Test laboratories that qualify vehicle equipment, instruments and seats need to shake a specimen in all six directions at once, and to replay recorded road or flight motion. They need a compact hydraulic hexapod simulation table: a platform on six legs that carries the specimen. It stands indoors on a flat concrete foundation, without a pit, and runs for days at a time. The laboratory already has the hydraulic power unit, with mineral oil of grade 46 and 3/4 inch ISO 6162-1 flanges, and a controller that drives valves at up to 40 mA and sensors at 24 V. If control is lost at full speed, the table must stop itself within its own travel, without damage.

The maker is a small builder of hydraulic test machines. Its flame-cutting table takes plate up to 1,500 mm wide, and all welding is by hand.

| Target | Value |
|---|---|
| Yearly volume | 10 tables |
| Payload | 300 kg |
| Working band | up to 60 Hz |
| Peak vertical acceleration, full payload | 6 g |
| Peak vertical speed | 1.2 m/s |
| Full-speed travel, one axis at a time | ±65 mm vertical, ±55 mm horizontal, ±8° about each axis |
| Specimen face | at least 800 × 800 mm; M10 threads on a 100 mm grid, at least 60 |
| Height of specimen face at mid travel | at most 850 mm |
| Floor space, hoses included | at most 2.6 × 2.3 m |
| Mass, for the laboratory's crane | at most 2,000 kg |
| Oil supply | 210 bar, return up to 14 bar, at most 320 L/min at peak |
| Works cost, without power unit and controller | €120,000 |

# The design

## What six legs must deliver

I allow 117 kg for the platform and 35 kg for the rods, so about 450 kg moves. At 6 g upward the legs lift 450 × 7 × 9.81 = 31 kN. At rest each carries only about 1.1 kN, so acceleration sets their size.

## How far the legs lean

The 850 mm height limit and the missing pit decide the layout. A leg with 150 mm of stroke needs about 804 mm between ball centres at mid stroke. The foot ball sits 103 mm up, and the specimen face 138 mm above the head balls.

| Option | Result | Verdict |
|---|---|---|
| Fixed upright jacks with link rods | 310 below the piston + 327 above + 94 of link (55 mm sideways at 36°) + 138 = 869 mm | too high |
| Swivelling legs at 60° | 103 + 696 + 138 = 937 mm | too high |
| Swivelling legs at 30° | 11.8 kN a leg with the platform 65 mm down | a third more force, and a wider base |
| Swivelling legs at 41° | 768 mm, 8.7 kN a leg even 82 mm down | chosen |

The legs run in a zigzag from three double mounts on the base to three blocks under the platform. Of the stroke, 24 mm at each end is cushion, which leaves ±51 mm for fast work.

## Piston area and valves

At two thirds of supply pressure, 8.7 kN needs about 620 mm². A 51 mm bore with a 40 mm rod through both ends gives 791 mm², equal both ways. Stall is 16.6 kN and the rating is 11 kN. The surplus serves seal friction, off-centre specimens and mixed motion. At 1 m/s a leg takes 47.5 L/min, and six take 285 L/min.

At the top of fast travel, 1.2 m/s of heave asks 0.85 m/s of a leg. With 196 bar across the valves and no load:

| Valves per leg | Leg speed | Verdict |
|---|---|---|
| One of 19 L/min | 0.67 m/s | too slow |
| Two of 19 L/min | 1.34 m/s | chosen |
| One of 63 L/min | 2.2 m/s | nearly three times the energy to stop |

The ratings are at 70 bar drop. Both valves sit on one block under the cylinder, close to its chambers. The block has hose ports on both flanks, so one part serves left and right legs. That helps the cost aim.

## Stopping without outside help

At each end a nose on the piston enters a close pocket in the rod bush and shuts six notches one by one. I estimate up to 700 bar in the pocket: 70 × 707 mm² less the 16.6 kN drive is 33 kN. I design for 35 kN. Preloads exceed it: 70 kN in each ball stud and 4 × 25 = 100 kN in the tie rods, where pocket and chamber push a head off with at most 50 + 36 = 86 kN. Two 240 bar relief cartridges a leg protect valves and sensors if the spools shut at speed.

## Joints that must not rattle

At 60 Hz the force reverses 120 times a second, so any play would hammer. Each 60 mm ball is lapped into a bronze cup and a bronze liner. A disc spring presses them together with 17 kN, above stall force. The cap's six screws give 72 kN, against 17 + 35 = 52 kN in a hard pull. The price is about 130 N m of friction in each joint.

With two plain balls, only friction would keep a leg from rolling about its own axis as its valves are shaken sideways. A bronze cross key through each foot ball stops this; its ends slide in slots in the cap. The foot thus becomes a universal joint with 18° each way. The heads swing 36°.

## A light, stiff platform

A 900 × 900 × 32 mm top weighs 70 kg in aluminium. A steel one of equal stiffness, 22 mm thick, weighs 140 kg and would cost about 1.2 g of vertical acceleration. So the platform is a welded aluminium box. Its floor is 10 mm thick to keep its drumming well above the band.

## Making ten a year

Ten sets don't pay for patterns or moulds, so parts come from plate, bar and tube.

| Pieces | Material | Process and what it asks |
|---|---|---|
| Base, 40 mm thick | S355 | flame cut; 2,011 mm deep, so a tip is welded on to a plate of 1,456 mm; three seats milled after stress relief |
| Joint mounts | C45 | milled from solid, flat faces |
| Corner manifolds | S355 | milled, straight cross-drilled galleries |
| Platform top and walls | 6061-T6 | routed or milled; seats finished after welding |
| Other platform plates | 6061-T6 | laser cut, straight edges |
| Joint blocks, valve blocks | 7075-T6 | milled, drilled |
| Cylinder heads, tail caps | C45 | milled from square bar |
| Barrels | 42CrMo4 | turned, honed |
| Rods | stainless 420 | turned, hardened, ground, chromed |
| Ball studs | 42CrMo4 | turned, hardened, ground |
| Cups, liners, keys, bushes | phosphor bronze | turned; joint shells lapped to their balls |

Servo valves, sensors, disc springs, seals, hose fittings and clamps are bought.

## Oil and signals across moving joints

Three corner manifolds each feed two legs. Pressure, return and drain hoses join them along the two rear sides; the front flanks stay free for the power unit. DN16 hoses arch to each leg. I estimate a 175 mm bend radius at the stops, against 100 mm allowed.

A stroke probe reaches into each hollow rear rod. Two pressure sensors a leg give the controller a damping signal. One cable trunk a leg runs to a box on the base.

## Assembly and service

The base is anchored and grouted, then mounts, manifolds and lower joints go on. Each leg is built and proof tested on the bench, turned on to its foot stud and pinned. The platform comes down with the rods drawn in, and each rod is run out to its stud. Valves and pressure sensors come off in place. A stroke probe needs the leg out and its tie rods released.

## Check against the brief

| Target | Verdict |
|---|---|
| 300 kg payload | met: 1.1 kN a leg at rest, 11 kN rated |
| 60 Hz | not shown; control loop to be simulated, then to be tested |
| 6 g vertical | force met: 6 × 11 × 0.59 / 450 kg, less gravity, gives 7.8 g at the low end of fast travel; response to be tested |
| 1.2 m/s vertical | met: 1.4 m/s at the top of fast travel, with legs at 1 m/s |
| Travel | met: +75/−82 mm, ±66 mm, at least ±9.7° |
| Specimen face | met: 900 mm square, 69 threads; the grid's corners are left out |
| Height | met: 768 mm, with 82 mm left for grout |
| Floor space | met with the table's own hoses: 2.32 × about 2.1 m; the power unit's, at the front, are still to be laid out within the limit |
| Mass | met by estimate: 1,500 kg |
| Oil supply | met with all legs at the rated 1 m/s: 285 L/min; valves hard over without load would draw 380 L/min, so the laboratory must set its controller's limit at 1 m/s a leg, and say whether its unit bears the surge when control is lost |
| Self-stopping | to be tested; cushion forces are estimates |
| 10 a year | met: no tooling that needs a larger series |
| €120,000 | not costed; quotes and shop hours to be added up before release; served by one leg design, stock material and standard valves |
| Days of running | not shown: wear and heat of the joints and fatigue of the platform's welds to be calculated, then endurance tested |
| Laboratory's connections | met for 3/4 inch flanges, mineral oil (NBR seals) and 24 V sensors; to be asked: can the controller drive two 40 mA valves a leg? |

The 60 Hz target is the hardest. A chamber holds 791 × 75 = 59 cm³ at mid stroke, so a leg's oil is a spring of about 30 kN/mm. With full payload, heave resonates near 65 Hz and sideways motion near 53 Hz, inside the band, and both lower once oil in the galleries is counted. The pressure signal must damp them. If the simulation shows that it can't up to 60 Hz, the legs need more piston area or less stroke. I also estimate a leg's own first mode at 85 Hz at mid stroke and 70 Hz fully out.

Other trade-offs and open points:

- In the worst poses, I estimate that the platform clears the legs by only about 9 mm. At 36° a head stud clears its cap by 27.5 cos 36° − 18 sin 36° − 11 = 0.7 mm. Tolerances and bending must still be taken off both; if a gap closes, the cheek and slope plates or the mouths of caps and liners must change.
- Cross keys are fitted to their own caps and don't interchange.
- There are no brakes; without pressure the platform settles on the retracted legs, and could crush a hand against one. Guarding against this is a need that the design still misses. No table may be released without a fence or test room door that stays locked until the platform is down and the pressure is off, and keeps the pressure off while it is open. The model that follows has neither. I still have to work out with the laboratory whether its room has such a door or a fence must fit the floor space, how long the platform takes to settle, which signals prove that it is down and without pressure, and how the lock joins the power unit's stop circuit. This adds to the works cost.

design.py (build123d, millimetres) builds the pieces and their assembly, and ends with product, the parts list, where each made piece names the folder of its shop programs. Its other words: bodies: what moves as one, the first standing still; joins: how the copies of a body hold; joints: a tree, each at 0 in the pose drawn; stops: copies that meet at the end of a range; loops: pins that close a linkage; cables: drawn only; order: each copy with the way it comes from, and how far; show: about six seconds of the product at work; stands: false if it is held, hung or bolted down; mounted: what a wall, door or bench holds; carries: the load of its use; yearly: how many are made in a year; spec: the ratings, loads, sizes and flows of such a product; drives: what moves each axis; tools: tool points with their payload; tolerances: datums, sizes and fits that matter, by piece. Part 1 of 3:

FILE: design.py
"""Six-axis servo-hydraulic simulation table, 300 kg and 60 Hz."""

import math
from functools import cache
from typing import NamedTuple

from build123d import *


# ---------------------------------------------------------------- layout
SIDES = (0, 120, 240)  # the front side, and the two that repeat it
HEAD_BALL = Vector(53, -388, 630)  # upper ball of the front right leg
LEG_LENGTH, LEG_RISE, LEG_SKEW, LEG_ROLL = 804, 41, 6, 20
STROKE, CUSHION_L = 150, 24  # from stop to stop; the cushions throttle the last 24 at each end, which leaves 102 for fast work
FOOT_SWING, HEAD_SWING = 18, 36  # enough for every leg at either end of its stroke
LEAD_IN, SEAL_LEAD_IN = 0.5, 1
PIN_FIT = 0.02  # a dowel's hole is so much under size where it is pressed, and so much over where it slips
FIT, PRESS = 0.05, 0.06  # play of spigots, off the shaft; oversize of bronze that is pressed in

# ---------------------------------------------------------------- base
BASE_T, BASE_EDGE, BASE_CORNER, BASE_ROUND = 40, 756, 1255, 15
BASE_SEAM = 700  # one plate would be wider than the cutting table, so the rear tip is welded on
# The welded base is stress relieved and pressed flat within 2; its top stays as rolled, and its underside is grouted.
SEAT_DEPTH, SEAT_MARGIN, SEAT_ROUND = 3, 5, 11  # the three mounts' seats are then milled into it in one set-up
OPENING_D, OPENING_AT = 200, 405
ANCHOR_PITCH, ANCHOR_ROW, ANCHOR_COUNT, ANCHOR_HOLE, ANCHOR_PROUD = 225, 690, 8, 22, 42
EYE_X, EYE_TURNS = 460, (45, -22)
# Pressure and return pass a stack of two clamps at mid side, and the drain a small clamp inboard of it. Each half and its rubber insert are drawn as one
CLAMP_AT, CLAMP_W, CLAMP_T, CLAMP_BOLTS, CLAMP_H, CLAMP_COVER_T = 635, 115, 45, 90, 89, 10  # DIN 3015-2, group 4
SMALL_CLAMP_AT, SMALL_CLAMP_W, SMALL_CLAMP_T, SMALL_CLAMP_BOLTS, SMALL_CLAMP_H, SMALL_COVER_T = 535, 70, 30, 45, 48, 8  # DIN 3015-2, group 2
CLAMP_BOLT_L, SMALL_BOLT_L = 200, 70
CLAMP_TOP, SMALL_CLAMP_TOP = 2 * CLAMP_H + CLAMP_COVER_T, SMALL_CLAMP_H + SMALL_COVER_T
RING_BEND, RING_LANES = 560, (610, 610, 580)  # where pressure, return and drain pass between mount and anchors
# Each trunk sweeps round in front of its mount to a clamp under the neighbouring leg. A mount's two clamps are staggered, so that one loop lies inside the other.
GRIP_X, GRIP_SPOTS = 180, [(530, -5), (580, 5)]  # beside and along the corner's centre line, and the turn toward it
GRIP_W, GRIP_T, GRIP_BOLTS, GRIP_H, GRIP_COVER_T = 42, 30, 26, 33, 3  # DIN 3015-1, group 2
# The signal box stands where no leg sweeps, so that the controller's plug and its cable have room above it in every pose.
BOX_AT, BOX_L, BOX_W, BOX_H, BOX_FOOT, BOX_SCREWS, BOX_PITCH = (-185, 125), 90, 110, 44, 10, 130, 34
DOWEL_D, DOWEL_L, DOWEL_SLOT = 10, 30, 12  # a mount's second dowel stands in a slot that points at the first

# joint mount, about a point on the base on the corner's centre line
MOUNT_AT, MOUNT_H, MOUNT_RIM = 820, 115, 25
MOUNT_PLAN = [(0, -72), (150, -16), (122, 38), (30, 74)]  # right half, from the toe to the back
MOUNT_LEAN = 30
MOUNT_SCREWS = [(0, -52), (124, 1), (-124, 1), (76, 39), (-76, 39)]
MOUNT_GRIP, MOUNT_DOWELS = 18, [(40, 45), (-40, 45)]

# corner manifold, about the foot of its outer face
MANIFOLD_AT, MANIFOLD_W, MANIFOLD_L, MANIFOLD_H = 1252, 220, 177, 145
MANIFOLD_FLAT, MANIFOLD_SLOPE = 67, 25
FACET_RISE, FACET_TURN, FACET_OUT, FACET_X = 41, 30, 58, 56
PRESSURE_WAY, RETURN_WAY, DRAIN_WAY = (-54, 90), (-100, 54), (-124, 20)  # y, z of the three cross galleries
PRESSURE_TURN, RETURN_TURN = 30, -58  # of their flanges
RETURN_PORT_X, DRAIN_PORT_X = 48, 24
PLUG_X, PLUG_LOW, PLUG_HIGH, GAUGE_Y = 55, 50, 94, -30
SPOT_FACES, SPOT_DEPTH, LIFTING_HOLE_Y = {14: 22, 22: 30, 33: 43}, 1.5, -57  # a plug's thread, and the spot face that it seals on
MANIFOLD_SCREW_X, MANIFOLD_SCREWS = 96, [(-13, 134), (-162, 54)]  # y, and the height that the screw grips
SAE_BORE, SAE_BOLTS, SAE_L, SAE_W = 19, (47.6, 22.2), 66, 48  # ISO 6162-1, 3/4 inch
BLIND_T, ADAPTOR_T = 24, 14

# ---------------------------------------------------------------- platform
TABLE_TOP, TABLE_SIDE, TABLE_T, TABLE_ROUND = 768, 900, 32, 3
TABLE_UNDER = TABLE_TOP - TABLE_T
GRID_PITCH, GRID_COUNT, INSERT_L = 100, 9, 14  # specimen face, M10
PLATE_T, SKIRT_AT, SKIRT_END, FLOOR_Z, SLOPE = 8, 420, 230, 632, 18  # weld beads are left off
FLOOR_T = 10  # it spans the whole box, and is thicker so that it rings above three times the top frequency
SLOPE_BACK = 6  # a slope stops short of its cheeks' outer faces, for open corner welds that let the cylinders' heads by
VENT_D, VENT_HEAD, VENT_GRIP, VENT_BARB = 28, 36, 0.3, 0.8
VENTS, FLOOR_VENTS = [(-325, -320), (-345, -140)], (290, 6)
CLIP_SIZE, CLIP_EYE, CLIP_SPOTS = 18, (9, 14), [(100, -130, 100), (85, 90, 80), (-170, -5, 0), (20, 85, 45)]  # x, y and heading
WALL_AT, WALL_T, WALL_W, WALL_H, WALL_TAPER = 340, 25, 410, 138, (30, 42)
WALL_HOLES = [(140, -16), (115, -80)]  # for slings and fixtures
WALL_SPARE_X = 60  # two blind holes in the inner face, level with the accelerometer, take a reference sensor
WALL_BEVEL = 10  # both edges against the top plate, for a K weld right through
ACCEL_X, ACCEL_Z, ACCEL_SIZE, ACCEL_SCREWS, ACCEL_FOOT = 120, -122, 24, 34, 4
BLOCK_W, BLOCK_D, BLOCK_H = 200, 92, 130
BLOCK_FRONT_SCREWS = (27, -50)
BLOCK_TOP_SCREWS, BLOCK_DOWEL = [(50, -28), (50, -70)], (75, -45)
BLOCK_RELIEF = 14  # clears the weld between wall and top plate
# A block bears on a seat in the top plate and on a pad of its wall, which are milled in one set-up after welding.
BLOCK_SEAT, BLOCK_SEAT_AT, BLOCK_SEAT_ROUND, BLOCK_SEAT_DEPTH = (216, 88), -54, 10, 1
PAD, PAD_AT, PAD_T = (100, 60), -50, 1

# ---------------------------------------------------------------- ball joint, about the ball's centre
# The ball is lapped into its cup and liner and has no play. A disc spring behind the cup presses it into the liner with 17 kN, more than the leg's stall force,
# and still with the rated 11 kN when wear has let it rise by 0.4. A harder push lays the spring flat. With MoS2 grease a joint turns at about 130 N m.
BALL_D, POLE_FLAT, COLLAR_D, COLLAR_AF = 60, 8, 40, 36
STUDS = {"head": (22, 42, 54, 72), "foot": (28, 36, 44, 62)}  # the neck, where it ends, and the collar's two ends
HEAD_SHOULDER, FOOT_SHOULDER = STUDS["head"][-1], STUDS["foot"][-1]
STUD_THREAD, STUD_PITCH, STUD_L, STUD_RELIEF = 20, 1.5, 26, 3
WASHER_T, WASHER_BORE = 4, 20.5
LOCK_PIN_D, LOCK_PIN_SUNK, LOCK_SLOT = 6, 3, (6.2, 7.5)  # a cross pin lies in a slot in the tip of the foot's stud
LINER_D, LINER_GAP, CUP_DEPTH, CUP_HOLE = 65, 0.5, 32, 16
LINER_TOP, LINER_MOUTH = 15.5, 52.5  # at the heads, as narrow as their swing allows
FOOT_LINER_TOP, FOOT_LINER_MOUTH, FOOT_LINER_CONE = 19, 47.5, 4.5
SPRING_D, SPRING_BORE, SPRING_T, SPRING_FREE, SPRING_FITTED = 63, 31, 3.5, 4.9, 3.7  # DIN 2093 A 63
SPRING_SEAT, SHIM_D, SHIM_T, CUP_ROOM = 63.6, 63.3, 1.5, 1  # a step in the floor of the cup's seat guides the spring
GREASE_GROOVE, GROOVE_REACH = (6, 0.7), {"cup": 70, "head": 22, "foot": 31}  # cutter and depth; the latitude at which four grooves run out
JOINT_D, JOINT_FACE = 90, 15
CAP_TOP, CAP_MOUTH, CAP_FLARE = 23, 55, (4, 5)
FOOT_CAP_TOP, FOOT_CAP_MOUTH, BALL_WIPER, WIPER_SQUEEZE = 25, 49, (45, 56, 3), 0.4
JOINT_CIRCLE, JOINT_SCREWS, JOINT_SCREW_SEAT, JOINT_SCREW_L = 77, 6, 17, 45
NIPPLE_TURN, NIPPLE_SPOT, NIPPLE_L = {"head": 90, "foot": 150}, (10, 0.5), 6  # grease goes to the gap between cup and liner
# The leg can't roll: a cross key turns in the foot's ball, and its two flat ends slide in blind slots of the cap. All of it stays under the wiper.
KEY_D, KEY_BODY, KEY_L, KEY_END, KEY_PLAY, KEY_BAND = 18, 57, 74, (14, 7), 0.03, 0.013
SLOT_L, SLOT_TOP, SLOT_ROUND, KEY_NOTCH = 84, 15.5, 4.5, (15, 14.6)  # the notches in cup and liner let the key's ends by, and hold its body in the ball
CAP_DOWEL_D, CAP_DOWEL_L, CAP_DOWEL_TURN = 6, 16, 210  # clocks the foot's cap

# ---------------------------------------------------------------- leg; z runs from the lower ball, the valves hang toward -y
PISTON_AT, BORE, PISTON_L, PISTON_LAND, PISTON_PLAY, PISTON_GROOVE = 477, 51, 80, 14, 0.24, (43, 4)
# The cushion: each nose of the piston runs into a close pocket of its bush, and shuts the pocket's six notches one by one.
CUSHION_D, CUSHION_PLAY, NOTCH_CUTTER, NOTCH_DEPTH, NOTCH_ENDS = 50, 0.06, 5, 0.4, (4, 19, 13, 9, 22, 16)
# The leg's first mode, sideways and in roll, is about 85 Hz at mid stroke and 70 fully out.
ROD_D, ROD_PLAY, ROD_L, ROD_FLATS = 40, 0.08, 490, (34, 11)  # the chrome takes half of the play
ROD_FRONT = LEG_LENGTH - HEAD_SHOULDER - PISTON_AT
PROBE_BORE, MAGNET = (20, 198), (25.4, 13.5, 13)
BARREL_D, BARREL_SEEN, BARREL_L = 68, 90, STROKE + PISTON_L - 2 * CUSHION_L
BARREL_SPIGOT, BARREL_RING_AT, FEED_GROOVE, FEED_HOLE = 66, 55, (61, 66, 87.5), (5, 84.5)
BARREL_RELIEF = (53, 78.5, 81.5)  # the bore widens beyond the last place of the piston's seal, which so goes in clear of the feed holes; the two ends of its ramp
HEAD_W, HEAD_L, HEAD_BEVEL = 85, 130, 8
BARREL_SEAT = (BARREL_L - BARREL_SEEN) / 2
BUSH_D, BUSH_L, BUSH_SUNK, DRAIN_RING = 58, 50, 0.1, (43, 6)
GLAND_D, GLAND_L, GLAND_FLANGE, GLAND_BORE, GLAND_CIRCLE = 52, 16, 8, 40.6, 60
GLAND_RING_AT, SEAL_GROOVE, WIPER_GROOVE = 11, (48, 0, 6), (46, 17, 21)  # diameter, from, to
GLAND_AT = BARREL_SEAT + BUSH_L + DRAIN_RING[1]
RING_CORD, RING_DEPTH, RING_WIDTH = 2.5, 2, 3.4  # O-rings of barrel and glands
PORT_RING, PORT_RING_DEPTH, PORT_RING_WIDTH = (11, 2), 1.5, 2.7
BACKUP_T = 1.3  # every O-ring on a working chamber is of 90 Shore A, and has a back-up ring on its dry side
TIE_D, TIE_SQUARE, TIE_IN, TIE_OUT, TIE_THREAD, TIE_NUT = 10, 62, 18, 15, 24, (8.4, 11.4)
TAIL_D, TAIL_BORE, TAIL_PILOT, TAIL_SOCKET_AT = 70, 58, 4, 215
CAP_AT, CAP_T, CAP_BOSS = 90, 35, 40
TAIL_FROM = CAP_AT + CAP_T - TAIL_PILOT
TAIL_L = PISTON_AT - BARREL_SEEN / 2 - HEAD_L + TAIL_PILOT - TAIL_FROM
TIE_L = PISTON_AT + BARREL_SEEN / 2 + TIE_IN - CAP_AT + TIE_OUT
SOCKET_FACE, SOCKET_FLAT, BREATHER = 33, 50, (6, 20)
SENSOR_HEAD, SENSOR_SUNK, SENSOR_GROOVE, PROBE_D, PROBE_L = (48, 21.2), 12, (43, 3, 9), 10, 231.5
SENSOR_SCREW_AT = (SENSOR_GROOVE[1] + SENSOR_GROOVE[2]) / 2
WIRE_ROOM, WIRE_HOLE, SENSOR_SOCKET_L = (36, 10), 8, 12  # behind the stroke sensor, and out to its socket

# valve block, about the middle of the face that lies on the heads; its two ends are alike
VB_L, VB_WING_T, VB_PAD_L, VB_T = 330, 22, 220, 92
VB_SCREW, CHAMBER_PORT, DRAIN_Z, DRAIN_D = (18, 154), (15, 72), 144, 4
# The block bears on a pad under each pair of screws. Each chamber is fed through a tube that floats on radial seals, so the block may breathe and grow.
VB_BRIDGE, VB_GAP = 250, 0.5
TUBE_L, TUBE_IN_HEAD, TUBE_FLOAT, TUBE_LAND, TUBE_WAIST = 26, 8.5, 0.5, 1.5, 13
TUBE_D = PORT_RING[0] + 2 * PORT_RING_DEPTH
HOSE_PORT, FEED_GALLERY_X, WORK_GALLERY = (37, 88), 12, (22, 60)
RELIEF_X, RELIEF_ROOM, RELIEF_NOSE, RELIEF_WAY = 14, 27, (13, 42), 10  # cavity of a relief cartridge, from one work gallery to the other
VALVE_PITCH, PORT_LEAN = 88, 9
VALVE_BOLTS, VALVE_CIRCLE, VALVE_PORT, VALVE_PIN = (44.4, 65), 22.2, 8, (9.9, -12.7)  # ISO 10372-04-04-0-92, with P toward -y
VALVE_FOOT, VALVE_BODY_H, VALVE_CAP, VALVE_SOCKET_Z = 27, 42, (44, 40, 30), 57

# bought fittings
HOSE_D, DRAIN_HOSE_D, JUMPER_D, TRUNK_D, CABLE_D = 32, 18, 12, 14, 6  # hoses over their spiral guards, which are drawn smooth
ELBOW_H, ELBOW_ARM, SWEPT_END, SWEPT_LIFT = 27, 22, (82, 54), 55
ELBOW_TURNS = (-5, -15)  # pressure and return, from the leg's axis
SMALL_ELBOW_H, SMALL_ELBOW_ARM = 16, 55
LARGE_END_L, SMALL_END_L, PLUG_L, ANGLED_PLUG, VALVE_PLUG = 112, 60, 40, (30, 18), (55, 26)
PRESSURE_SENSOR_L, ROUND_PLUG_L = 44, 52
JUNCTION_L, JUNCTION_W, JUNCTION_H, JUNCTION_NECK, JUNCTION_BOOT = 60, 30, 26, 14, 16
JUNCTION_FOOT, JUNCTION_SCREW_X = (46, 26), 8
FLANGE_NUT_AT, FLANGE_STEM, FLANGE_BEND, FLANGE_BEND_R, FLANGE_TAIL = 26, 44, 90, 14, 80
UNION_L, UNION_NUT_AT, SWIVEL_H = 17, 9, 30

COARSE = {4: 0.7, 5: 0.8, 6: 1, 8: 1.25, 10: 1.5, 12: 1.75, 20: 2.5}
PORTS = {14: (1.5, 12), 18: (1.5, 12), 22: (1.5, 14), 27: (2, 16), 33: (2, 16)}  # ISO 9974: pitch, length of the stud
CLEAR = {4: 4.5, 6: 6.6, 8: 9, 10: 11, 12: 13.5}
COUNTERBORE = {4: 8, 6: 11, 10: 18, 12: 20}
X, Y, Z = Vector(1, 0, 0), Vector(0, 1, 0), Vector(0, 0, 1)
ON = (Align.CENTER, Align.CENTER, Align.MIN)
UNDER = (Align.CENTER, Align.CENTER, Align.MAX)
BOTH = (1, -1)


# ================================================================ geometry of the hexapod
def sin(degrees):
    return math.sin(math.radians(degrees))


def cos(degrees):
    return math.cos(math.radians(degrees))


def tan(degrees):
    return math.tan(math.radians(degrees))


def turned(point, angle):
    return Vector(point).rotate(Axis.Z, angle)


def point_in(frame, *point):
    return (frame * Pos(*point)).position


def way_in(frame, way=Z):
    return point_in(frame, *way) - frame.position


def facing(at, out, arm=None):
    """A place whose z points out of a face, and whose x points along arm."""
    return Plane(at, x_dir=arm, z_dir=out).location


def on_side(leg, point):
    """A point or direction of the front right leg, carried over to another leg."""
    (side, hand), (x, y, z) = LEGS[leg], point
    return turned((hand * x, y, z), side)


LEGS = [(side, hand) for side in SIDES for hand in BOTH]
LEG_WAY = Vector(-cos(LEG_RISE) * cos(LEG_SKEW), cos(LEG_RISE) * sin(LEG_SKEW), sin(LEG_RISE))
FOOT_BALL = HEAD_BALL - LEG_WAY * LEG_LENGTH
UPRIGHT = [facing(on_side(n, FOOT_BALL), on_side(n, LEG_WAY), Z.cross(on_side(n, LEG_WAY))) for n in range(6)]
FEET = [frame * Rot(0, 0, -hand * LEG_ROLL) for frame, (_, hand) in zip(UPRIGHT, LEGS)]
HEADS = [frame * Pos(0, 0, LEG_LENGTH) * Rot(180, 0, 0) for frame in UPRIGHT]  # each with its grease nipple downward
CORNER_OF = [SIDES.index((side - 120 * hand) % 360) for side, hand in LEGS]
AROUND = [Rot(0, 0, side) for side in SIDES]
MOUNTS = [turn * Pos(0, MOUNT_AT, BASE_T - SEAT_DEPTH) for turn in AROUND]
MANIFOLDS = [turn * Pos(0, MANIFOLD_AT, BASE_T) for turn in AROUND]
BOX = Pos(*BOX_AT, BASE_T)
CLAMPS, SMALL_CLAMPS = [[turn * Pos(0, -at, BASE_T) for turn in AROUND[1:]] for at in (CLAMP_AT, SMALL_CLAMP_AT)]
GRIPS = [AROUND[corner] * Pos(-hand * GRIP_X, GRIP_SPOTS[n // 3][0], BASE_T) * Rot(0, 0, hand * GRIP_SPOTS[n // 3][1] - 90) for n, (corner, (_, hand)) in enumerate(zip(CORNER_OF, LEGS))]
BLOCKS = [turn * Pos(0, -WALL_AT - PAD_T, TABLE_UNDER + BLOCK_SEAT_DEPTH) for turn in AROUND]
MOUNT_JOINTS = [MOUNTS[0].inverse() * FEET[n] for n in range(6) if CORNER_OF[n] == 0]
BLOCK_JOINTS = [BLOCKS[0].inverse() * frame for frame in HEADS[:2]]


# ================================================================ features
class Drilling(NamedTuple):
    """A hole: its mouth, the way in, its diameter and full depth; a thread is drawn at its major diameter."""

    at: Vector
    way: Vector
    d: float
    depth: float
    kind: str = "drilled"  # drilled, flat or reamed
    thread: float = 0
    pitch: float = 0
    thread_depth: float = 0


def plain(at, way, d, depth, kind="drilled"):
    return Drilling(Vector(at), Vector(way).normalized(), d, depth, kind)


def tapped(at, way, size, screw_in, pitch=None, depth=None):
    """A tapped hole for a screw that goes screw_in deep."""
    pitch = pitch or COARSE[size]
    thread_depth = math.ceil(screw_in + 1.5 * pitch)
    return Drilling(Vector(at), Vector(way).normalized(), round(size - pitch + 0.01, 1), depth or thread_depth + math.ceil(2 * pitch), "drilled", size, pitch, thread_depth)


def port(at, way, size, depth=None):
    pitch, stud = PORTS[size]
    return tapped(at, way, size, stud, pitch, depth)


def sunk(at, way, size, sink, length):
    """A counterbore and the clearance hole under it."""
    return [plain(at, way, COUNTERBORE[size], sink, "flat"), plain(at, way, CLEAR[size], length)]


def circle_of(d, count, z=0):
    return [turned((d / 2, 0, z), 360 * k / count) for k in range(count)]


def corners_of(width, height):
    return [(sx * width / 2, sy * height / 2) for sx in BOTH for sy in BOTH]


def half_section(points):
    """A closed outline of (radius, z), to be revolved."""
    with BuildSketch(Plane.XZ) as section:
        Polygon(*points, align=None)
    return section.sketch


@cache
def hole_shape(d, depth, kind, thread, thread_depth):
    mouth = [(thread / 2, -1), (thread / 2, thread_depth), (d / 2, thread_depth)] if thread else [(d / 2, -1)]
    with BuildPart() as shape:
        revolve(half_section([(0, -1), *mouth, (d / 2, depth), (0, depth + (kind != "flat") * d / 2 / tan(59))]), Axis.Z)
    return shape.part


def drill(holes):
    add([facing(h.at, h.way) * hole_shape(h.d, h.depth, h.kind, h.thread, h.thread_depth) for h in holes], mode=Mode.SUBTRACT)


def seat_bore(frame, d, depth, lead_in=LEAD_IN):
    """A bored seat under the origin of frame, with a lead-in."""
    r = d / 2
    revolve(frame * half_section([(0, 1), (r + lead_in + 1, 1), (r, -lead_in), (r, -depth), (0, -depth)]), Axis(frame.position, way_in(frame)), mode=Mode.SUBTRACT)


def groove(d_from, d_to, z_from, z_to):
    revolve(half_section([(d_from / 2, z_from), (d_to / 2, z_from), (d_to / 2, z_to), (d_from / 2, z_to)]), Axis.Z, mode=Mode.SUBTRACT)


def hexagon(across, z_from, z_to, mode=Mode.ADD, plane=Plane.XY):
    with BuildSketch(plane.offset(z_from)) as outline:
        RegularPolygon(across / 2, 6, major_radius=False)
    extrude(outline.sketch, z_to - z_from, mode=mode)


def barrel_of(d, z_from, z_to, mode=Mode.ADD, plane=Plane.XY):
    with Locations(plane.offset(z_from)):
        Cylinder(d / 2, z_to - z_from, align=ON, mode=mode)


def flat_plate(outline, thickness, holes=()):
    with BuildPart() as plate:
        with BuildSketch():
            Polygon(*outline, align=None)
            for x, y, d in holes:
                with Locations((x, y)):
                    Circle(d / 2, mode=Mode.SUBTRACT)
        extrude(amount=thickness, dir=Z)
    return plate.part


def joint_holes(joint):
    return [tapped(point_in(joint, *at), way_in(joint, -Z), 6, JOINT_SCREW_L - JOINT_SCREW_SEAT - JOINT_FACE) for at in circle_of(JOINT_CIRCLE, JOINT_SCREWS, -JOINT_FACE)]


CUP_SEAT_DEPTH, JOINT_SEAT_DEPTH = CUP_DEPTH + CUP_ROOM - JOINT_FACE, CUP_DEPTH + SPRING_FITTED + SHIM_T - JOINT_FACE
CAP_DOWEL_AT = turned((JOINT_CIRCLE / 2, 0, -JOINT_FACE), CAP_DOWEL_TURN)


def foot_holes(joint):
    return [*joint_holes(joint), plain(point_in(joint, *CAP_DOWEL_AT), way_in(joint, -Z), CAP_DOWEL_D - PIN_FIT, CAP_DOWEL_L / 2 + 1, "reamed")]


def joint_face(joint):
    return joint * Pos(0, 0, -JOINT_FACE)


def joint_seat(joint):
    seat_bore(joint_face(joint), LINER_D, CUP_SEAT_DEPTH)
    barrel_of(SPRING_SEAT, -JOINT_SEAT_DEPTH, 0, Mode.SUBTRACT, Plane(joint_face(joint)))


# ================================================================ base
BASE_HALF = (2 * BASE_CORNER - BASE_EDGE) / math.sqrt(3)
BASE_OUTLINE = [tuple(turned((s * BASE_HALF, -BASE_EDGE, 0), side))[:2] for side in SIDES for s in (-1, 1)]
SEAM_HALF = (2 * BASE_EDGE - BASE_SEAM) / math.sqrt(3)
PLATE_OUTLINE = [(-SEAM_HALF, BASE_SEAM, 0), *[(*BASE_OUTLINE[k], BASE_ROUND) for k in (5, 0, 1, 2)], (SEAM_HALF, BASE_SEAM, 0)]
TIP_OUTLINE = [(SEAM_HALF, BASE_SEAM, 0), *[(*BASE_OUTLINE[k], BASE_ROUND) for k in (3, 4)], (-SEAM_HALF, BASE_SEAM, 0)]
OPENINGS = [(*tuple(turned((0, OPENING_AT, 0), side))[:2], OPENING_D) for side in SIDES]
ANCHOR_SPOTS = [((k - (ANCHOR_COUNT - 1) / 2) * ANCHOR_PITCH, -ANCHOR_ROW) for k in range(ANCHOR_COUNT)]
ANCHOR_SPOTS += [(s * 1.5 * ANCHOR_PITCH, ANCHOR_PITCH - ANCHOR_ROW) for s in BOTH]
ANCHORS = [turn * Pos(x, y, BASE_T) for turn in AROUND for x, y in ANCHOR_SPOTS]
EYES = [turn * Pos(s * EYE_X, -ANCHOR_ROW, BASE_T) * Rot(0, 0, angle) for turn in AROUND for s, angle in zip((-1, 1), EYE_TURNS)]
MANIFOLD_FEET = [(s * MANIFOLD_SCREW_X, y, grip) for y, grip in MANIFOLD_SCREWS for s in BOTH]
MOUNT_OUTLINE = MOUNT_PLAN + [(-x, y) for x, y in MOUNT_PLAN[:0:-1]]


def base_holes(tip):
    holes = [plain(at.position, -Z, ANCHOR_HOLE, BASE_T + 1) for at in ANCHORS]
    holes += [tapped(at.position, -Z, 20, 30, depth=BASE_T + 1) for at in EYES]
    holes += [tapped(point_in(at, x, y, 0), -Z, 12, 22) for at in MOUNTS for x, y in MOUNT_SCREWS]
    holes += [plain(point_in(at, x, y, 0), -Z, DOWEL_D - PIN_FIT, DOWEL_L / 2 + 1, "reamed") for at in MOUNTS for x, y in MOUNT_DOWELS]
    holes += [tapped(point_in(at, x, y, 0), -Z, 10, 16) for at in MANIFOLDS for x, y, _ in MANIFOLD_FEET]
    holes += [tapped(point_in(at, 0, s * CLAMP_BOLTS / 2, 0), -Z, 12, CLAMP_BOLT_L - CLAMP_TOP) for at in CLAMPS for s in BOTH]
    holes += [tapped(point_in(at, 0, s * SMALL_CLAMP_BOLTS / 2, 0), -Z, 10, SMALL_BOLT_L - SMALL_CLAMP_TOP) for at in SMALL_CLAMPS for s in BOTH]
    holes += [tapped(point_in(at, 0, s * GRIP_BOLTS / 2, 0), -Z, 6, 9) for at in GRIPS for s in BOTH]
    holes += [tapped(point_in(BOX, 0, s * BOX_SCREWS / 2, 0), -Z, 6, 10) for s in BOTH]
    return [h for h in holes if (h.at.Y > BASE_SEAM) == tip]


def base_piece(outline, openings, seats, holes):
    with BuildPart() as plate:
        with BuildSketch() as plan:
            Polygon(*[(x, y) for x, y, _ in outline], align=None)
            fillet([v for v in plan.vertices() if abs(v.Y - BASE_SEAM) > 1], BASE_ROUND)
            for x, y, d in openings:
                with Locations((x, y)):
                    Circle(d / 2, mode=Mode.SUBTRACT)
        extrude(amount=BASE_T)
        for mount in seats:
            with BuildSketch(Plane(mount)) as seat:
                Polygon(*MOUNT_OUTLINE, align=None)
                offset(amount=SEAT_MARGIN, kind=Kind.INTERSECTION)
                fillet(seat.vertices(), SEAT_ROUND)
            extrude(amount=SEAT_DEPTH, mode=Mode.SUBTRACT)
        drill(holes)
    return plate.part


def make_base_plate():
    return base_piece(PLATE_OUTLINE, OPENINGS, MOUNTS[1:], base_holes(tip=False))


def make_base_tip():
    return base_piece(TIP_OUTLINE, [], MOUNTS[:1], base_holes(tip=True))


DOWEL_ROOM = DOWEL_L / 2 + 2


def mount_slopes():
    """The five faces that lean in above the rim, from the right side round the back to the left."""
    outward = [Vector(b[1] - a[1], a[0] - b[0]).normalized() for a, b in zip(MOUNT_OUTLINE[1:], MOUNT_OUTLINE[2:])]
    return [facing((*at, MOUNT_RIM), out * cos(MOUNT_LEAN) + Z * sin(MOUNT_LEAN)) for at, out in zip(MOUNT_OUTLINE[1:6], outward)]


def mount_holes():
    holes = [h for at in MOUNT_SCREWS for h in sunk((*at, MOUNT_H), -Z, 12, MOUNT_H - MOUNT_GRIP, MOUNT_H + 1)]
    return holes + [plain((*MOUNT_DOWELS[0], 0), Z, DOWEL_D + PIN_FIT, DOWEL_ROOM, "reamed")]


def make_joint_mount():
    with BuildPart() as mount:
        with BuildSketch():
            Polygon(*MOUNT_OUTLINE, align=None)
        extrude(amount=MOUNT_H)
        for face in mount_slopes() + [joint_face(joint) for joint in MOUNT_JOINTS]:
            split(bisect_by=Plane(face), keep=Keep.BOTTOM)
        for joint in MOUNT_JOINTS:
            joint_seat(joint)
            drill(foot_holes(joint))
        drill(mount_holes())
        with BuildSketch():
            with Locations(MOUNT_DOWELS[1]):
                SlotOverall(DOWEL_SLOT, DOWEL_D + PIN_FIT)
        extrude(amount=DOWEL_ROOM, mode=Mode.SUBTRACT)
    return mount.part


SLOPE_FACE = facing((0, -MANIFOLD_FLAT, MANIFOLD_H), (0, -sin(MANIFOLD_SLOPE), cos(MANIFOLD_SLOPE)), X)


def pressure_port(s):
    out = Vector(s * cos(FACET_RISE) * cos(FACET_TURN), -cos(FACET_RISE) * sin(FACET_TURN), sin(FACET_RISE))
    return facing(Vector(s * FACET_X, *PRESSURE_WAY) + out * FACET_OUT, out)


def slope_port(x, gallery):
    """The place on the sloped top that lies square over a gallery."""
    out, under = way_in(SLOPE_FACE), Vector(x, *gallery)
    return facing(under + out * (SLOPE_FACE.position - under).dot(out), out, X)


def side_port(s, gallery, turn):
    return facing((s * MANIFOLD_W / 2, *gallery), X * s, (0, cos(turn), sin(turn)))


def flanges(s):
    return [side_port(s, PRESSURE_WAY, PRESSURE_TURN), side_port(s, RETURN_WAY, RETURN_TURN)]


LARGE_PLUGS = [facing((x, 0, z), Y) for x, z in ((PLUG_X, PLUG_LOW), (-PLUG_X, PLUG_LOW), (-PLUG_X, PLUG_HIGH))]
DRAIN_PLUGS = [facing((s * DRAIN_PORT_X, 0, DRAIN_WAY[1]), Y) for s in BOTH]
GAUGE_PLUGS = [facing((s * PLUG_X, GAUGE_Y, MANIFOLD_H), Z) for s in BOTH]


def into(place):
    return place.position, way_in(place, -Z)


def spot_faced(place, size, depth=None):
    """A port for a plug, under its spot face."""
    pitch, stud = PORTS[size]
    return [plain(*into(place), SPOT_FACES[size], SPOT_DEPTH, "flat"), tapped(*into(place), size, stud + SPOT_DEPTH, pitch, depth)]


def manifold_holes():
    """Pressure, return and drain each cross the block from flank to flank, and feed two legs on the way. Galleries"""
    holes = [tapped((0, LIFTING_HOLE_Y, MANIFOLD_H), -Z, 12, 21)]
    for s in BOTH:
        for flange in flanges(s):
            holes += [plain(*into(flange), SAE_BORE, MANIFOLD_W / 2 + 1)]
            holes += [tapped(point_in(flange, x, y, 0), X * -s, 10, 16) for x, y in corners_of(*SAE_BOLTS)]
        holes += [port(*into(side_port(s, DRAIN_WAY, 0)), 14, MANIFOLD_W / 2 + 1)]
        holes += [port(*into(pressure_port(s)), 27), plain(*into(pressure_port(s)), 14, FACET_OUT)]
        back, drain = slope_port(s * RETURN_PORT_X, RETURN_WAY), slope_port(s * DRAIN_PORT_X, DRAIN_WAY)
        holes += [port(*into(back), 27), plain(*into(back), 14, round((back.position.Z - RETURN_WAY[1]) / cos(MANIFOLD_SLOPE)))]
        holes += [port(*into(drain), 14, round((drain.position.Z - DRAIN_WAY[1]) / cos(MANIFOLD_SLOPE)))]
    for plug, gallery in zip(LARGE_PLUGS, (RETURN_WAY, RETURN_WAY, PRESSURE_WAY)):
        holes += [*[h._replace(kind="flat") for h in spot_faced(plug, 33)], plain(*into(plug), SAE_BORE, -gallery[0])]
    for plug in DRAIN_PLUGS:
        holes += spot_faced(plug, 14, -DRAIN_WAY[0] - 4)
    for plug, level in zip(GAUGE_PLUGS, (PLUG_LOW, PLUG_HIGH)):
        holes += [*spot_faced(plug, 22), plain(*into(plug), 10, MANIFOLD_H - level - 3)]
    for x, y, grip in MANIFOLD_FEET:
        holes += sunk((x, y, MANIFOLD_H), -Z, 10, MANIFOLD_H - grip, MANIFOLD_H + 1)
    return holes


def make_corner_manifold():
    with BuildPart() as manifold:
        Box(MANIFOLD_W, MANIFOLD_L, MANIFOLD_H, align=(Align.CENTER, Align.MAX, Align.MIN))
        for face in (SLOPE_FACE, pressure_port(1), pressure_port(-1)):
            split(bisect_by=Plane(face), keep=Keep.BOTTOM)
        drill(manifold_holes())
    return manifold.part


# ================================================================ platform, a TIG-welded aluminium box
GRID = [((i - GRID_COUNT // 2) * GRID_PITCH, (k - GRID_COUNT // 2) * GRID_PITCH) for i in range(GRID_COUNT) for k in range(GRID_COUNT)]
GRID = [at for at in GRID if math.hypot(*at) < TABLE_SIDE / 2]  # none in the overhanging corners
BLOCK_SCREW_SPOTS = [(s * x, y) for x, y in BLOCK_TOP_SCREWS for s in BOTH]
BLOCK_DOWEL_SPOTS = [(s * BLOCK_DOWEL[0], BLOCK_DOWEL[1]) for s in BOTH]
BLOCK_SINK = 13
BLOCK_SEATS = [turn * Pos(0, BLOCK_SEAT_AT - WALL_AT, -TABLE_T) for turn in AROUND]


def top_plate_holes():
    on_top = lambda block, x, y: point_in(block, x, y, -block.position.Z)
    holes = [tapped((x, y, 0), -Z, 14, INSERT_L, 1.5) for x, y in GRID]
    holes += [h for block in BLOCKS for at in BLOCK_SCREW_SPOTS for h in sunk(on_top(block, *at), -Z, 12, BLOCK_SINK, TABLE_T + 1)]
    return holes + [plain(on_top(block, *at), -Z, DOWEL_D + PIN_FIT, TABLE_T + 1, "reamed") for block in BLOCKS for at in BLOCK_DOWEL_SPOTS]


def make_top_plate():
    with BuildPart() as plate:
        with BuildSketch():
            RectangleRounded(TABLE_SIDE, TABLE_SIDE, TABLE_ROUND)
        extrude(amount=-TABLE_T)
        chamfer(plate.edges().group_by(Axis.Z)[-1], 1)
        for seat in BLOCK_SEATS:
            with BuildSketch(Plane(seat)):
                RectangleRounded(*BLOCK_SEAT, BLOCK_SEAT_ROUND)
            extrude(amount=BLOCK_SEAT_DEPTH, mode=Mode.SUBTRACT)
        drill(top_plate_holes())
    return plate.part


WALL_HALF = [(WALL_W / 2 - WALL_TAPER[0], -WALL_H), (WALL_W / 2, WALL_TAPER[1] - WALL_H), (WALL_W / 2, 0)]
WALL_OUTLINE = WALL_HALF + [(-x, y) for x, y in WALL_HALF[::-1]]


def wall_holes():
    x, y = BLOCK_FRONT_SCREWS
    through = lambda *at: tapped(at, -Z, 12, WALL_T + PAD_T + 1, depth=WALL_T + PAD_T + 8)
    holes = [through(s * x, y + BLOCK_SEAT_DEPTH, PAD_T) for s in BOTH] + [through(s * x, y, 0) for x, y in WALL_HOLES for s in BOTH]
    holes += [tapped((s * WALL_SPARE_X, ACCEL_Z, -WALL_T), Z, 8, 12) for s in BOTH]
    return holes + [tapped((ACCEL_X + s * ACCEL_SCREWS / 2, ACCEL_Z, -WALL_T), Z, 4, 8) for s in BOTH]


def make_wall_plate():
    with BuildPart() as wall:
        with BuildSketch():
            Polygon(*WALL_OUTLINE, align=None)
        extrude(amount=-WALL_T)
        chamfer(wall.edges().filter_by(Axis.X).group_by(Axis.Y)[-1], WALL_BEVEL)
        with Locations((0, PAD_AT)):
            Box(*PAD, PAD_T, align=ON)
        drill(wall_holes())
    return wall.part


WALL_INSIDE = WALL_AT - WALL_T
FLOOR_TOP = FLOOR_Z + FLOOR_T
FLOOR_OUTLINE = [tuple(turned((s * WALL_W / 2, -WALL_INSIDE, 0), side))[:2] for side in SIDES for s in (-1, 1)]
FLOOR_HOLES = [(*tuple(turned(at, 30))[:2], VENT_D) for at in circle_of(*FLOOR_VENTS)]
FOLD_AT = WALL_W / 2 * cos(30) + WALL_INSIDE * sin(30)
REAR_HALF = WALL_INSIDE * cos(30) - WALL_W / 2 * sin(30)
TO_CORNER = Vector(-cos(30), -sin(30))
FOLD_TOP, FOLD_END = FLOOR_TOP + PLATE_T / cos(SLOPE), PLATE_T * sin(SLOPE) / sin(30) - WALL_INSIDE  # a slope's lower edge lies on the floor's upper one
SLOPE_PLANE = Plane(TO_CORNER * FOLD_AT + Z * FOLD_TOP, x_dir=TO_CORNER * cos(SLOPE) + Z * sin(SLOPE), z_dir=Z * cos(SLOPE) - TO_CORNER * sin(SLOPE))


def slope_height(x, y):
    return FOLD_TOP + (Vector(x, y).dot(TO_CORNER) - FOLD_AT) * tan(SLOPE)


def on_slope(x, y):
    return tuple(SLOPE_PLANE.to_local_coords(Vector(x, y, slope_height(x, y))))[:2]


def by_left_wall(along, x):
    """The point at this x that lies so far along the left wall from its middle."""
    return x, x * -tan(30) - along / cos(30)


# The upright plates of the front left corner, each by the two ends of its face toward that corner; the right corner mirrors them.
CHEEK_AT = WALL_W / 2 + PLATE_T
SPLAY = (Vector(-WALL_W / 2, -WALL_AT), Vector(-SKIRT_END, PLATE_T - SKIRT_AT))  # the front cheek flares, to let the cylinder's head by
UPRIGHTS = {
    "Front skirt": ((-SKIRT_AT, -SKIRT_AT), (-SKIRT_END, -SKIRT_AT)),
    "Side skirt": ((-SKIRT_AT, by_left_wall(WALL_W / 2, PLATE_T - SKIRT_AT)[1]), (-SKIRT_AT, PLATE_T - SKIRT_AT)),
    "Front cheek": [tuple(at + (SPLAY[1] - SPLAY[0]).normalized().cross(Z) * PLATE_T)[:2] for at in SPLAY],
    "Side cheek": (by_left_wall(CHEEK_AT, PLATE_T - SKIRT_AT), tuple(turned((CHEEK_AT, -WALL_INSIDE, 0), SIDES[2]))[:2]),
}
BY_WALL_END = [(WALL_W / 2, FOLD_END), (WALL_W / 2, -WALL_AT), (WALL_W / 2 + SLOPE_BACK, -WALL_AT)]  # a slope's edge along the end of a wall, and its step back under the cheek
SLOPE_OUTLINE = [on_slope(*at) for at in (*[(-x, y) for x, y in BY_WALL_END], (-SKIRT_END - SLOPE_BACK, -SKIRT_AT), (-SKIRT_AT, -SKIRT_AT), by_left_wall(WALL_W / 2 + SLOPE_BACK, -SKIRT_AT),
                                          *[tuple(turned((x, y, 0), SIDES[2]))[:2] for x, y in BY_WALL_END[::-1]])]
SLOPE_HOLES = [(*on_slope(*at), VENT_D) for at in VENTS]
REAR_OUTLINE = [(-REAR_HALF, 0), (-REAR_HALF, FLOOR_TOP - TABLE_UNDER), (REAR_HALF, FLOOR_TOP - TABLE_UNDER), (REAR_HALF, 0)]


def upright_outline(name):
    start, end = UPRIGHTS[name]
    length = math.dist(start, end)
    return [(0, 0), (0, slope_height(*start) - TABLE_UNDER), (length, slope_height(*end) - TABLE_UNDER), (length, 0)]


def left_and_right(face):
    """The places of a flat plate that lies behind this face, and of the same plate turned over in the other corner."""
    across = lambda v: Vector(-v.X, v.Y, v.Z)
    return [face.offset(-PLATE_T).location, facing(across(face.origin), -across(face.z_dir), across(face.x_dir))]


def upright_places(name):
    start, end = UPRIGHTS[name]
    along = (Vector(end) - Vector(start)).normalized()
    return left_and_right(Plane((*start, TABLE_UNDER), x_dir=along, z_dir=along.cross(Z)))


def make_floor_plate():
    return flat_plate(FLOOR_OUTLINE, FLOOR_T, FLOOR_HOLES)


def make_rear_plate():
    return flat_plate(REAR_OUTLINE, PLATE_T)


def make_slope_plate():
    return flat_plate(SLOPE_OUTLINE, PLATE_T, SLOPE_HOLES)


def make_front_skirt():
    return flat_plate(upright_outline("Front skirt"), PLATE_T)


def make_side_skirt():
    return flat_plate(upright_outline("Side skirt"), PLATE_T)


def make_front_cheek():
    return flat_plate(upright_outline("Front cheek"), PLATE_T)


def make_side_cheek():
    return flat_plate(upright_outline("Side cheek"), PLATE_T)


def block_holes():
    x, z = BLOCK_FRONT_SCREWS
    holes = [h for s in BOTH for h in sunk((s * x, -BLOCK_D, z), Y, 12, BLOCK_SINK, BLOCK_D + 1)]
    holes += [tapped((*at, 0), -Z, 12, 22) for at in BLOCK_SCREW_SPOTS]
    return holes + [plain((*at, 0), -Z, DOWEL_D - PIN_FIT, DOWEL_L / 2 + 1, "reamed") for at in BLOCK_DOWEL_SPOTS]


def make_joint_block():
    with BuildPart() as block:
        Box(BLOCK_W, BLOCK_D, BLOCK_H, align=(Align.CENTER, Align.MAX, Align.MAX))
        chamfer(block.edges().filter_by(Axis.X).sort_by_distance((0, 0, 0))[0], BLOCK_RELIEF)
        for joint in BLOCK_JOINTS:
            split(bisect_by=Plane(joint_face(joint)), keep=Keep.BOTTOM)
        for joint in BLOCK_JOINTS:
            joint_seat(joint)
            drill(joint_holes(joint))
        drill(block_holes())
    return block.part


# ================================================================ ball joint
BALL_R = BALL_D / 2
POLE_Z = -math.sqrt(BALL_R**2 - (POLE_FLAT / 2) ** 2)
NECK_BLEND, COLLAR_BLEND = 3, 8


def ball_stud(kind):
    neck, neck_end, collar_from, shoulder = STUDS[kind]
    r, neck_from, end = STUD_THREAD / 2, math.sqrt(BALL_R**2 - (neck / 2) ** 2), shoulder + STUD_L
    with BuildPart() as stud:
        with BuildSketch(Plane.XZ) as section:
            with BuildLine():
                Polyline((neck / 2, neck_from), (neck / 2, neck_end), (COLLAR_D / 2, collar_from), (COLLAR_D / 2, shoulder - 1), (COLLAR_D / 2 - 1, shoulder), (r, shoulder))
                ThreePointArc((r, shoulder), (r - STUD_RELIEF / 2, shoulder + STUD_RELIEF / 2), (r, shoulder + STUD_RELIEF))
                Polyline((r, shoulder + STUD_RELIEF), (r, end - STUD_PITCH), (r - STUD_PITCH, end), (0, end), (0, POLE_Z), (POLE_FLAT / 2, POLE_Z))
                ThreePointArc((POLE_FLAT / 2, POLE_Z), (BALL_R, 0), (neck / 2, neck_from))
            make_face()
            for z, radius in ((neck_from, NECK_BLEND), (neck_end, COLLAR_BLEND)):
                fillet(section.vertices().sort_by_distance((neck / 2, z, 0))[0], radius)
        revolve(axis=Axis.Z)
        with BuildSketch(Plane.XY.offset(neck_end)):
            Circle(COLLAR_D)
            RegularPolygon(COLLAR_AF / 2, 6, major_radius=False, mode=Mode.SUBTRACT)
        extrude(amount=shoulder - neck_end, mode=Mode.SUBTRACT)
    return stud.part


def make_ball_stud():
    return ball_stud("head")


KEY_MOUTH = math.sqrt(BALL_R**2 - (KEY_D / 2 + LEAD_IN) ** 2)


def make_foot_stud():
    blank = ball_stud("foot")
    with BuildPart() as stud:
        add(blank)
        with Locations(*[facing(Y * s * BALL_R, Y * s) for s in BOTH]):
            CounterSinkHole(KEY_D / 2, KEY_D / 2 + LEAD_IN + BALL_R - KEY_MOUTH, BALL_R + 1, 90)
        with Locations((0, 0, FOOT_SHOULDER + STUD_L)):
            Box(COLLAR_D, *LOCK_SLOT, align=UNDER, mode=Mode.SUBTRACT)
    return stud.part


KEY_W = KEY_END[0] - KEY_PLAY


def make_cross_key():  # made last, to the width that its slots have, and kept with that cap
    with BuildPart() as key:
        Cylinder((KEY_D - KEY_PLAY) / 2, KEY_BODY)
        chamfer(key.edges().filter_by(GeomType.CIRCLE), LEAD_IN)
        with BuildSketch():
            RectangleRounded(KEY_W, KEY_END[1], LEAD_IN)
        extrude(amount=KEY_L / 2, both=True)
    return key.part


def make_timing_washer():  # ground to suit, within one pitch, so that the tight stud turns its slot toward the lock pin
    return make_ring(WASHER_BORE, COLLAR_D, WASHER_T)


CUP_R, LINER_R = (LINER_D - FIT) / 2, (LINER_D + PRESS) / 2


def shell_outside(r, top, bevel=LEAD_IN):
    """The outside of a cup or liner, from its wide face to its back."""
    return [(r - LEAD_IN, LINER_GAP), (r, LINER_GAP + LEAD_IN), (r, top - bevel), (r - bevel, top)]


SHELLS = {
    "cup": (shell_outside(CUP_R, CUP_DEPTH), CUP_HOLE),
    "head": (shell_outside(LINER_R, LINER_TOP), LINER_MOUTH),
    "foot": (shell_outside(LINER_R, FOOT_LINER_TOP, FOOT_LINER_CONE + PRESS / 2), FOOT_LINER_MOUTH),
}


def grease_arc(kind):
    """Height of the centre, and radius, of the arc that a grease groove follows: full depth at the equator, none where it runs out."""
    cutter, depth = GREASE_GROOVE
    start, end = BALL_R - cutter / 2 + depth, BALL_R - cutter / 2
    below = (start**2 - end**2) / (2 * end * sin(GROOVE_REACH[kind]))
    return -below, math.hypot(start, below)


def bearing_shell(kind, notched):
    outside, mouth = SHELLS[kind]
    centre, radius = grease_arc(kind)
    with BuildPart() as shell:
        revolve(half_section([(mouth / 2, LINER_GAP), *outside, (mouth / 2, outside[-1][1])]), Axis.Z)
        Sphere(BALL_R, rotation=(0, 0, 45), mode=Mode.SUBTRACT)
        for out in circle_of(2, 4):
            with BuildSketch(Plane(out * radius + Z * centre, x_dir=-out, z_dir=Z)) as cutter:
                Circle(GREASE_GROOVE[0] / 2)
            revolve(cutter.sketch, Axis(Z * centre, out.cross(Z)), 80, mode=Mode.SUBTRACT)
        if notched:
            Box(KEY_NOTCH[0], JOINT_D, KEY_NOTCH[1], align=ON, mode=Mode.SUBTRACT)
    return shell.part


def make_ball_cup():  # takes the leg's push, and is the joint's spigot
    return bearing_shell("cup", notched=True)

def make_ball_liner():  # takes the leg's pull, and is lapped after it is pressed into its cap
    return bearing_shell("head", notched=False)


def make_foot_liner():  # pressed in on a mandrel that sets its notches to the cap's slots
    return bearing_shell("foot", notched=True)


def make_joint_shim():  # lies under the disc spring, and is ground to give it its fitted height
    return make_ring(SPRING_BORE, SHIM_D, SHIM_T)


CAP_FROM, WIPER_TOP = -JOINT_FACE, FOOT_LINER_TOP + BALL_WIPER[2] - WIPER_SQUEEZE
CAP_ENTRY = [(LINER_D / 2, CAP_FROM + LEAD_IN), (LINER_D / 2 + LEAD_IN, CAP_FROM)]
CAP_INSIDES = {
    "head": [(CAP_MOUTH / 2 + CAP_FLARE[0], CAP_TOP), (CAP_MOUTH / 2, CAP_TOP - CAP_FLARE[1]), (CAP_MOUTH / 2, LINER_TOP), (LINER_D / 2, LINER_TOP), *CAP_ENTRY],
    "foot": [(FOOT_CAP_MOUTH / 2 + 1, FOOT_CAP_TOP), (FOOT_CAP_MOUTH / 2, FOOT_CAP_TOP - 1), (FOOT_CAP_MOUTH / 2, WIPER_TOP), (BALL_WIPER[1] / 2, WIPER_TOP),
             (BALL_WIPER[1] / 2, FOOT_LINER_TOP), (LINER_D / 2, FOOT_LINER_TOP - FOOT_LINER_CONE), *CAP_ENTRY],
}
NIPPLE_PORTS = {kind: Rot(0, 0, turn - 90) * facing((0, JOINT_D / 2, 0), Y, X) for kind, turn in NIPPLE_TURN.items()}
CAP_DOWEL_HOLE = plain(CAP_DOWEL_AT, Z, CAP_DOWEL_D + PIN_FIT, CAP_DOWEL_L / 2 + 2, "reamed")


def cap_outside(top):
    return [(JOINT_D / 2 - LEAD_IN, CAP_FROM), (JOINT_D / 2, CAP_FROM + LEAD_IN), (JOINT_D / 2, top - LEAD_IN), (JOINT_D / 2 - LEAD_IN, top)]


def cap_holes(top):
    return [h for at in circle_of(JOINT_CIRCLE, JOINT_SCREWS, top) for h in sunk(at, -Z, 6, top - JOINT_SCREW_SEAT, top - CAP_FROM + 1)]


def nipple_holes(kind):
    way_down = into(NIPPLE_PORTS[kind])
    return [plain(*way_down, *NIPPLE_SPOT, "flat"), tapped(*way_down, 6, NIPPLE_L + NIPPLE_SPOT[1], depth=(JOINT_D - LINER_D) / 2 + 1)]


def joint_cap(kind):
    inside = CAP_INSIDES[kind]
    top = inside[0][1]
    with BuildPart() as cap:
        revolve(half_section(cap_outside(top) + inside), Axis.Z)
        drill(cap_holes(top) + nipple_holes(kind))
    return cap.part


def make_joint_cap():
    return joint_cap("head")


def make_foot_cap():  # it faces upward, and so holds a wiper
    blank = joint_cap("foot")
    with BuildPart() as cap:
        add(blank)
        with BuildSketch(Plane.XY.offset(CAP_FROM)):
            RectangleRounded(KEY_END[0], SLOT_L, SLOT_ROUND)
        extrude(amount=SLOT_TOP - CAP_FROM, mode=Mode.SUBTRACT)
        drill([CAP_DOWEL_HOLE])
    return cap.part


# ================================================================ cylinder
TIES = corners_of(TIE_SQUARE, TIE_SQUARE)
HEAD_OUTLINE = [tuple(turned((HEAD_W / 2, s * (HEAD_W / 2 - HEAD_BEVEL), 0), angle))[:2] for angle in (0, 90, 180, 270) for s in (-1, 1)]
RECESS_DEPTH = HEAD_L - GLAND_AT - GLAND_L
TUBE_SEAT = facing((CHAMBER_PORT[0], -HEAD_W / 2, CHAMBER_PORT[1] - BARREL_SEEN / 2), -Y)


def head_holes(front):
    """z runs outward from the face toward the barrel. The oil port and the drain open on the underside."""
    under, z0 = -HEAD_W / 2, BARREL_SEEN / 2
    holes = [tapped((*at, 0), Z, TIE_D, TIE_IN) if front else plain((*at, 0), Z, CLEAR[TIE_D], HEAD_L + 1) for at in TIES]
    holes += [tapped(at, -Z, 4, 8.5) for at in circle_of(GLAND_CIRCLE, 4, GLAND_AT + GLAND_L)]
    holes += [plain(*into(TUBE_SEAT), VALVE_PORT, 21), plain((0, under, DRAIN_Z - z0), Y, DRAIN_D, 25)]
    return holes + [tapped((s * VB_SCREW[0], under, VB_SCREW[1] - z0), Y, 8, 13) for s in BOTH]


def head_bores():
    """Each seat's mouth, diameter, depth and lead-in."""
    inward = lambda z: facing((0, 0, z), -Z)
    return [(inward(0), BARREL_SPIGOT, BARREL_SEAT, SEAL_LEAD_IN), (inward(BARREL_SEAT), BUSH_D, BUSH_L, LEAD_IN),
            (Pos(0, 0, HEAD_L), TAIL_D, RECESS_DEPTH, LEAD_IN), (Pos(0, 0, GLAND_AT + GLAND_L), GLAND_D, GLAND_L, SEAL_LEAD_IN)]


def cylinder_head(front):
    with BuildPart() as head:
        with BuildSketch():
            Polygon(*HEAD_OUTLINE, align=None)
            Circle(DRAIN_RING[0] / 2, mode=Mode.SUBTRACT)
        extrude(amount=HEAD_L)
        for seat in head_bores():
            seat_bore(*seat)
        seat_bore(TUBE_SEAT, TUBE_D, TUBE_IN_HEAD, SEAL_LEAD_IN)
        drill(head_holes(front))
    return head.part


def make_front_head():
    return cylinder_head(front=True)


def make_rear_head():
    return cylinder_head(front=False)


BARREL_END = [((BARREL_SPIGOT - FIT) / 2 - 1, BARREL_L / 2), ((BARREL_SPIGOT - FIT) / 2, BARREL_L / 2 - 1), ((BARREL_SPIGOT - FIT) / 2, BARREL_SEEN / 2 - 1), (BARREL_D / 2, BARREL_SEEN / 2 - 2)]
BARREL_MOUTH = [(BARREL_RELIEF[0] / 2 + LEAD_IN, BARREL_L / 2), (BARREL_RELIEF[0] / 2, BARREL_L / 2 - 1), (BARREL_RELIEF[0] / 2, BARREL_RELIEF[2]), (BORE / 2, BARREL_RELIEF[1])]
BARREL_RING = (BARREL_SPIGOT - 2 * RING_DEPTH, BARREL_RING_AT - RING_WIDTH / 2 - BACKUP_T, BARREL_RING_AT + RING_WIDTH / 2)
BARREL_GROOVES = [FEED_GROOVE, BARREL_RING]


def barrel_holes():
    """Four holes at each end lead from the feed groove into the relief of the bore."""
    return [plain(at, Vector(-at.X, -at.Y), FEED_HOLE[0], (FEED_GROOVE[0] - BARREL_RELIEF[0]) / 2 + 1) for s in BOTH for at in circle_of(FEED_GROOVE[0], 4, s * FEED_HOLE[1])]


def make_barrel():
    with BuildPart() as barrel:
        revolve(half_section([(BORE / 2, 0), *BARREL_MOUTH[::-1], *BARREL_END, (BARREL_D / 2, 0)]), Axis.Z)
        for root, z_from, z_to in BARREL_GROOVES:
            groove(root, BARREL_D, z_from, z_to)
        mirror(about=Plane.XY)
        drill(barrel_holes())
    return barrel.part


ROD_R, PISTON_R, ROD_REAR = (ROD_D - ROD_PLAY) / 2, (BORE - PISTON_PLAY) / 2, ROD_FRONT - ROD_L
NOSE_R = (CUSHION_D - CUSHION_PLAY) / 2
ROD_THREAD = tapped((0, 0, ROD_FRONT), -Z, STUD_THREAD, STUD_L, STUD_PITCH)
MAGNET_SEAT = MAGNET[0] + 0.1


def rod_half(end, s):
    """From one end of the rod, over the cushion's nose, to the edge of the piston's land."""
    nose = [(NOSE_R - LEAD_IN, s * PISTON_L / 2), (NOSE_R, s * (PISTON_L / 2 - LEAD_IN)), (NOSE_R, s * PISTON_LAND / 2)]
    return [(ROD_R - 1, end), (ROD_R, end - s * 2), (ROD_R, s * PISTON_L / 2), *nose, (PISTON_R, s * (PISTON_LAND / 2 - 1))]


def make_piston_rod():
    with BuildPart() as rod:
        revolve(half_section([(0, ROD_FRONT), *rod_half(ROD_FRONT, 1), *rod_half(ROD_REAR, -1)[::-1], (0, ROD_REAR)]), Axis.Z)
        groove(PISTON_GROOVE[0], BORE, -PISTON_GROOVE[1] / 2, PISTON_GROOVE[1] / 2)
        drill([ROD_THREAD, plain((0, 0, ROD_REAR), Z, *PROBE_BORE), plain((0, 0, ROD_REAR), Z, MAGNET_SEAT, MAGNET[2], "flat")])
        with Locations(*[(0, s * (ROD_FLATS[0] + ROD_D) / 2, ROD_FRONT) for s in BOTH]):
            Box(ROD_D, ROD_D, ROD_FLATS[1], align=UNDER, mode=Mode.SUBTRACT)
    return rod.part


BUSH_R = (BUSH_D + PRESS) / 2
BUSH_OUTSIDE = [(BUSH_R - LEAD_IN, BUSH_SUNK), (BUSH_R, BUSH_SUNK + 1), (BUSH_R, BUSH_L - 1), (BUSH_R - LEAD_IN, BUSH_L)]
BUSH_INSIDE = [(CUSHION_D / 2 + LEAD_IN, BUSH_SUNK), (CUSHION_D / 2, BUSH_SUNK + LEAD_IN), (CUSHION_D / 2, CUSHION_L), (ROD_D / 2 + LEAD_IN, CUSHION_L), (ROD_D / 2, CUSHION_L + LEAD_IN),
               (ROD_D / 2, BUSH_L - LEAD_IN), (ROD_D / 2 + LEAD_IN, BUSH_L)]
NOTCHES = [plain(at, Z, NOTCH_CUTTER, end, "flat") for at, end in zip(circle_of(CUSHION_D + 2 * NOTCH_DEPTH - NOTCH_CUTTER, len(NOTCH_ENDS)), NOTCH_ENDS)]


def make_rod_bush():
    """Bearing, cushion pocket and end stop in one; both bores are finished after it is pressed in. With 300 kg and the valves hard over, the piston enters at
    1.4 m/s."""
    with BuildPart() as bush:
        revolve(half_section(BUSH_OUTSIDE + BUSH_INSIDE[::-1]), Axis.Z)
        drill(NOTCHES)
    return bush.part


GLAND_TOP, GLAND_RIM = GLAND_L + GLAND_FLANGE, TAIL_D / 2 - 0.2
GLAND_OUTSIDE = [((GLAND_D - FIT) / 2 - LEAD_IN, LEAD_IN), ((GLAND_D - FIT) / 2, LEAD_IN + 1), ((GLAND_D - FIT) / 2, GLAND_L), (GLAND_RIM - LEAD_IN, GLAND_L), (GLAND_RIM, GLAND_L + LEAD_IN),
                 (GLAND_RIM, GLAND_TOP - LEAD_IN), (GLAND_RIM - LEAD_IN, GLAND_TOP)]
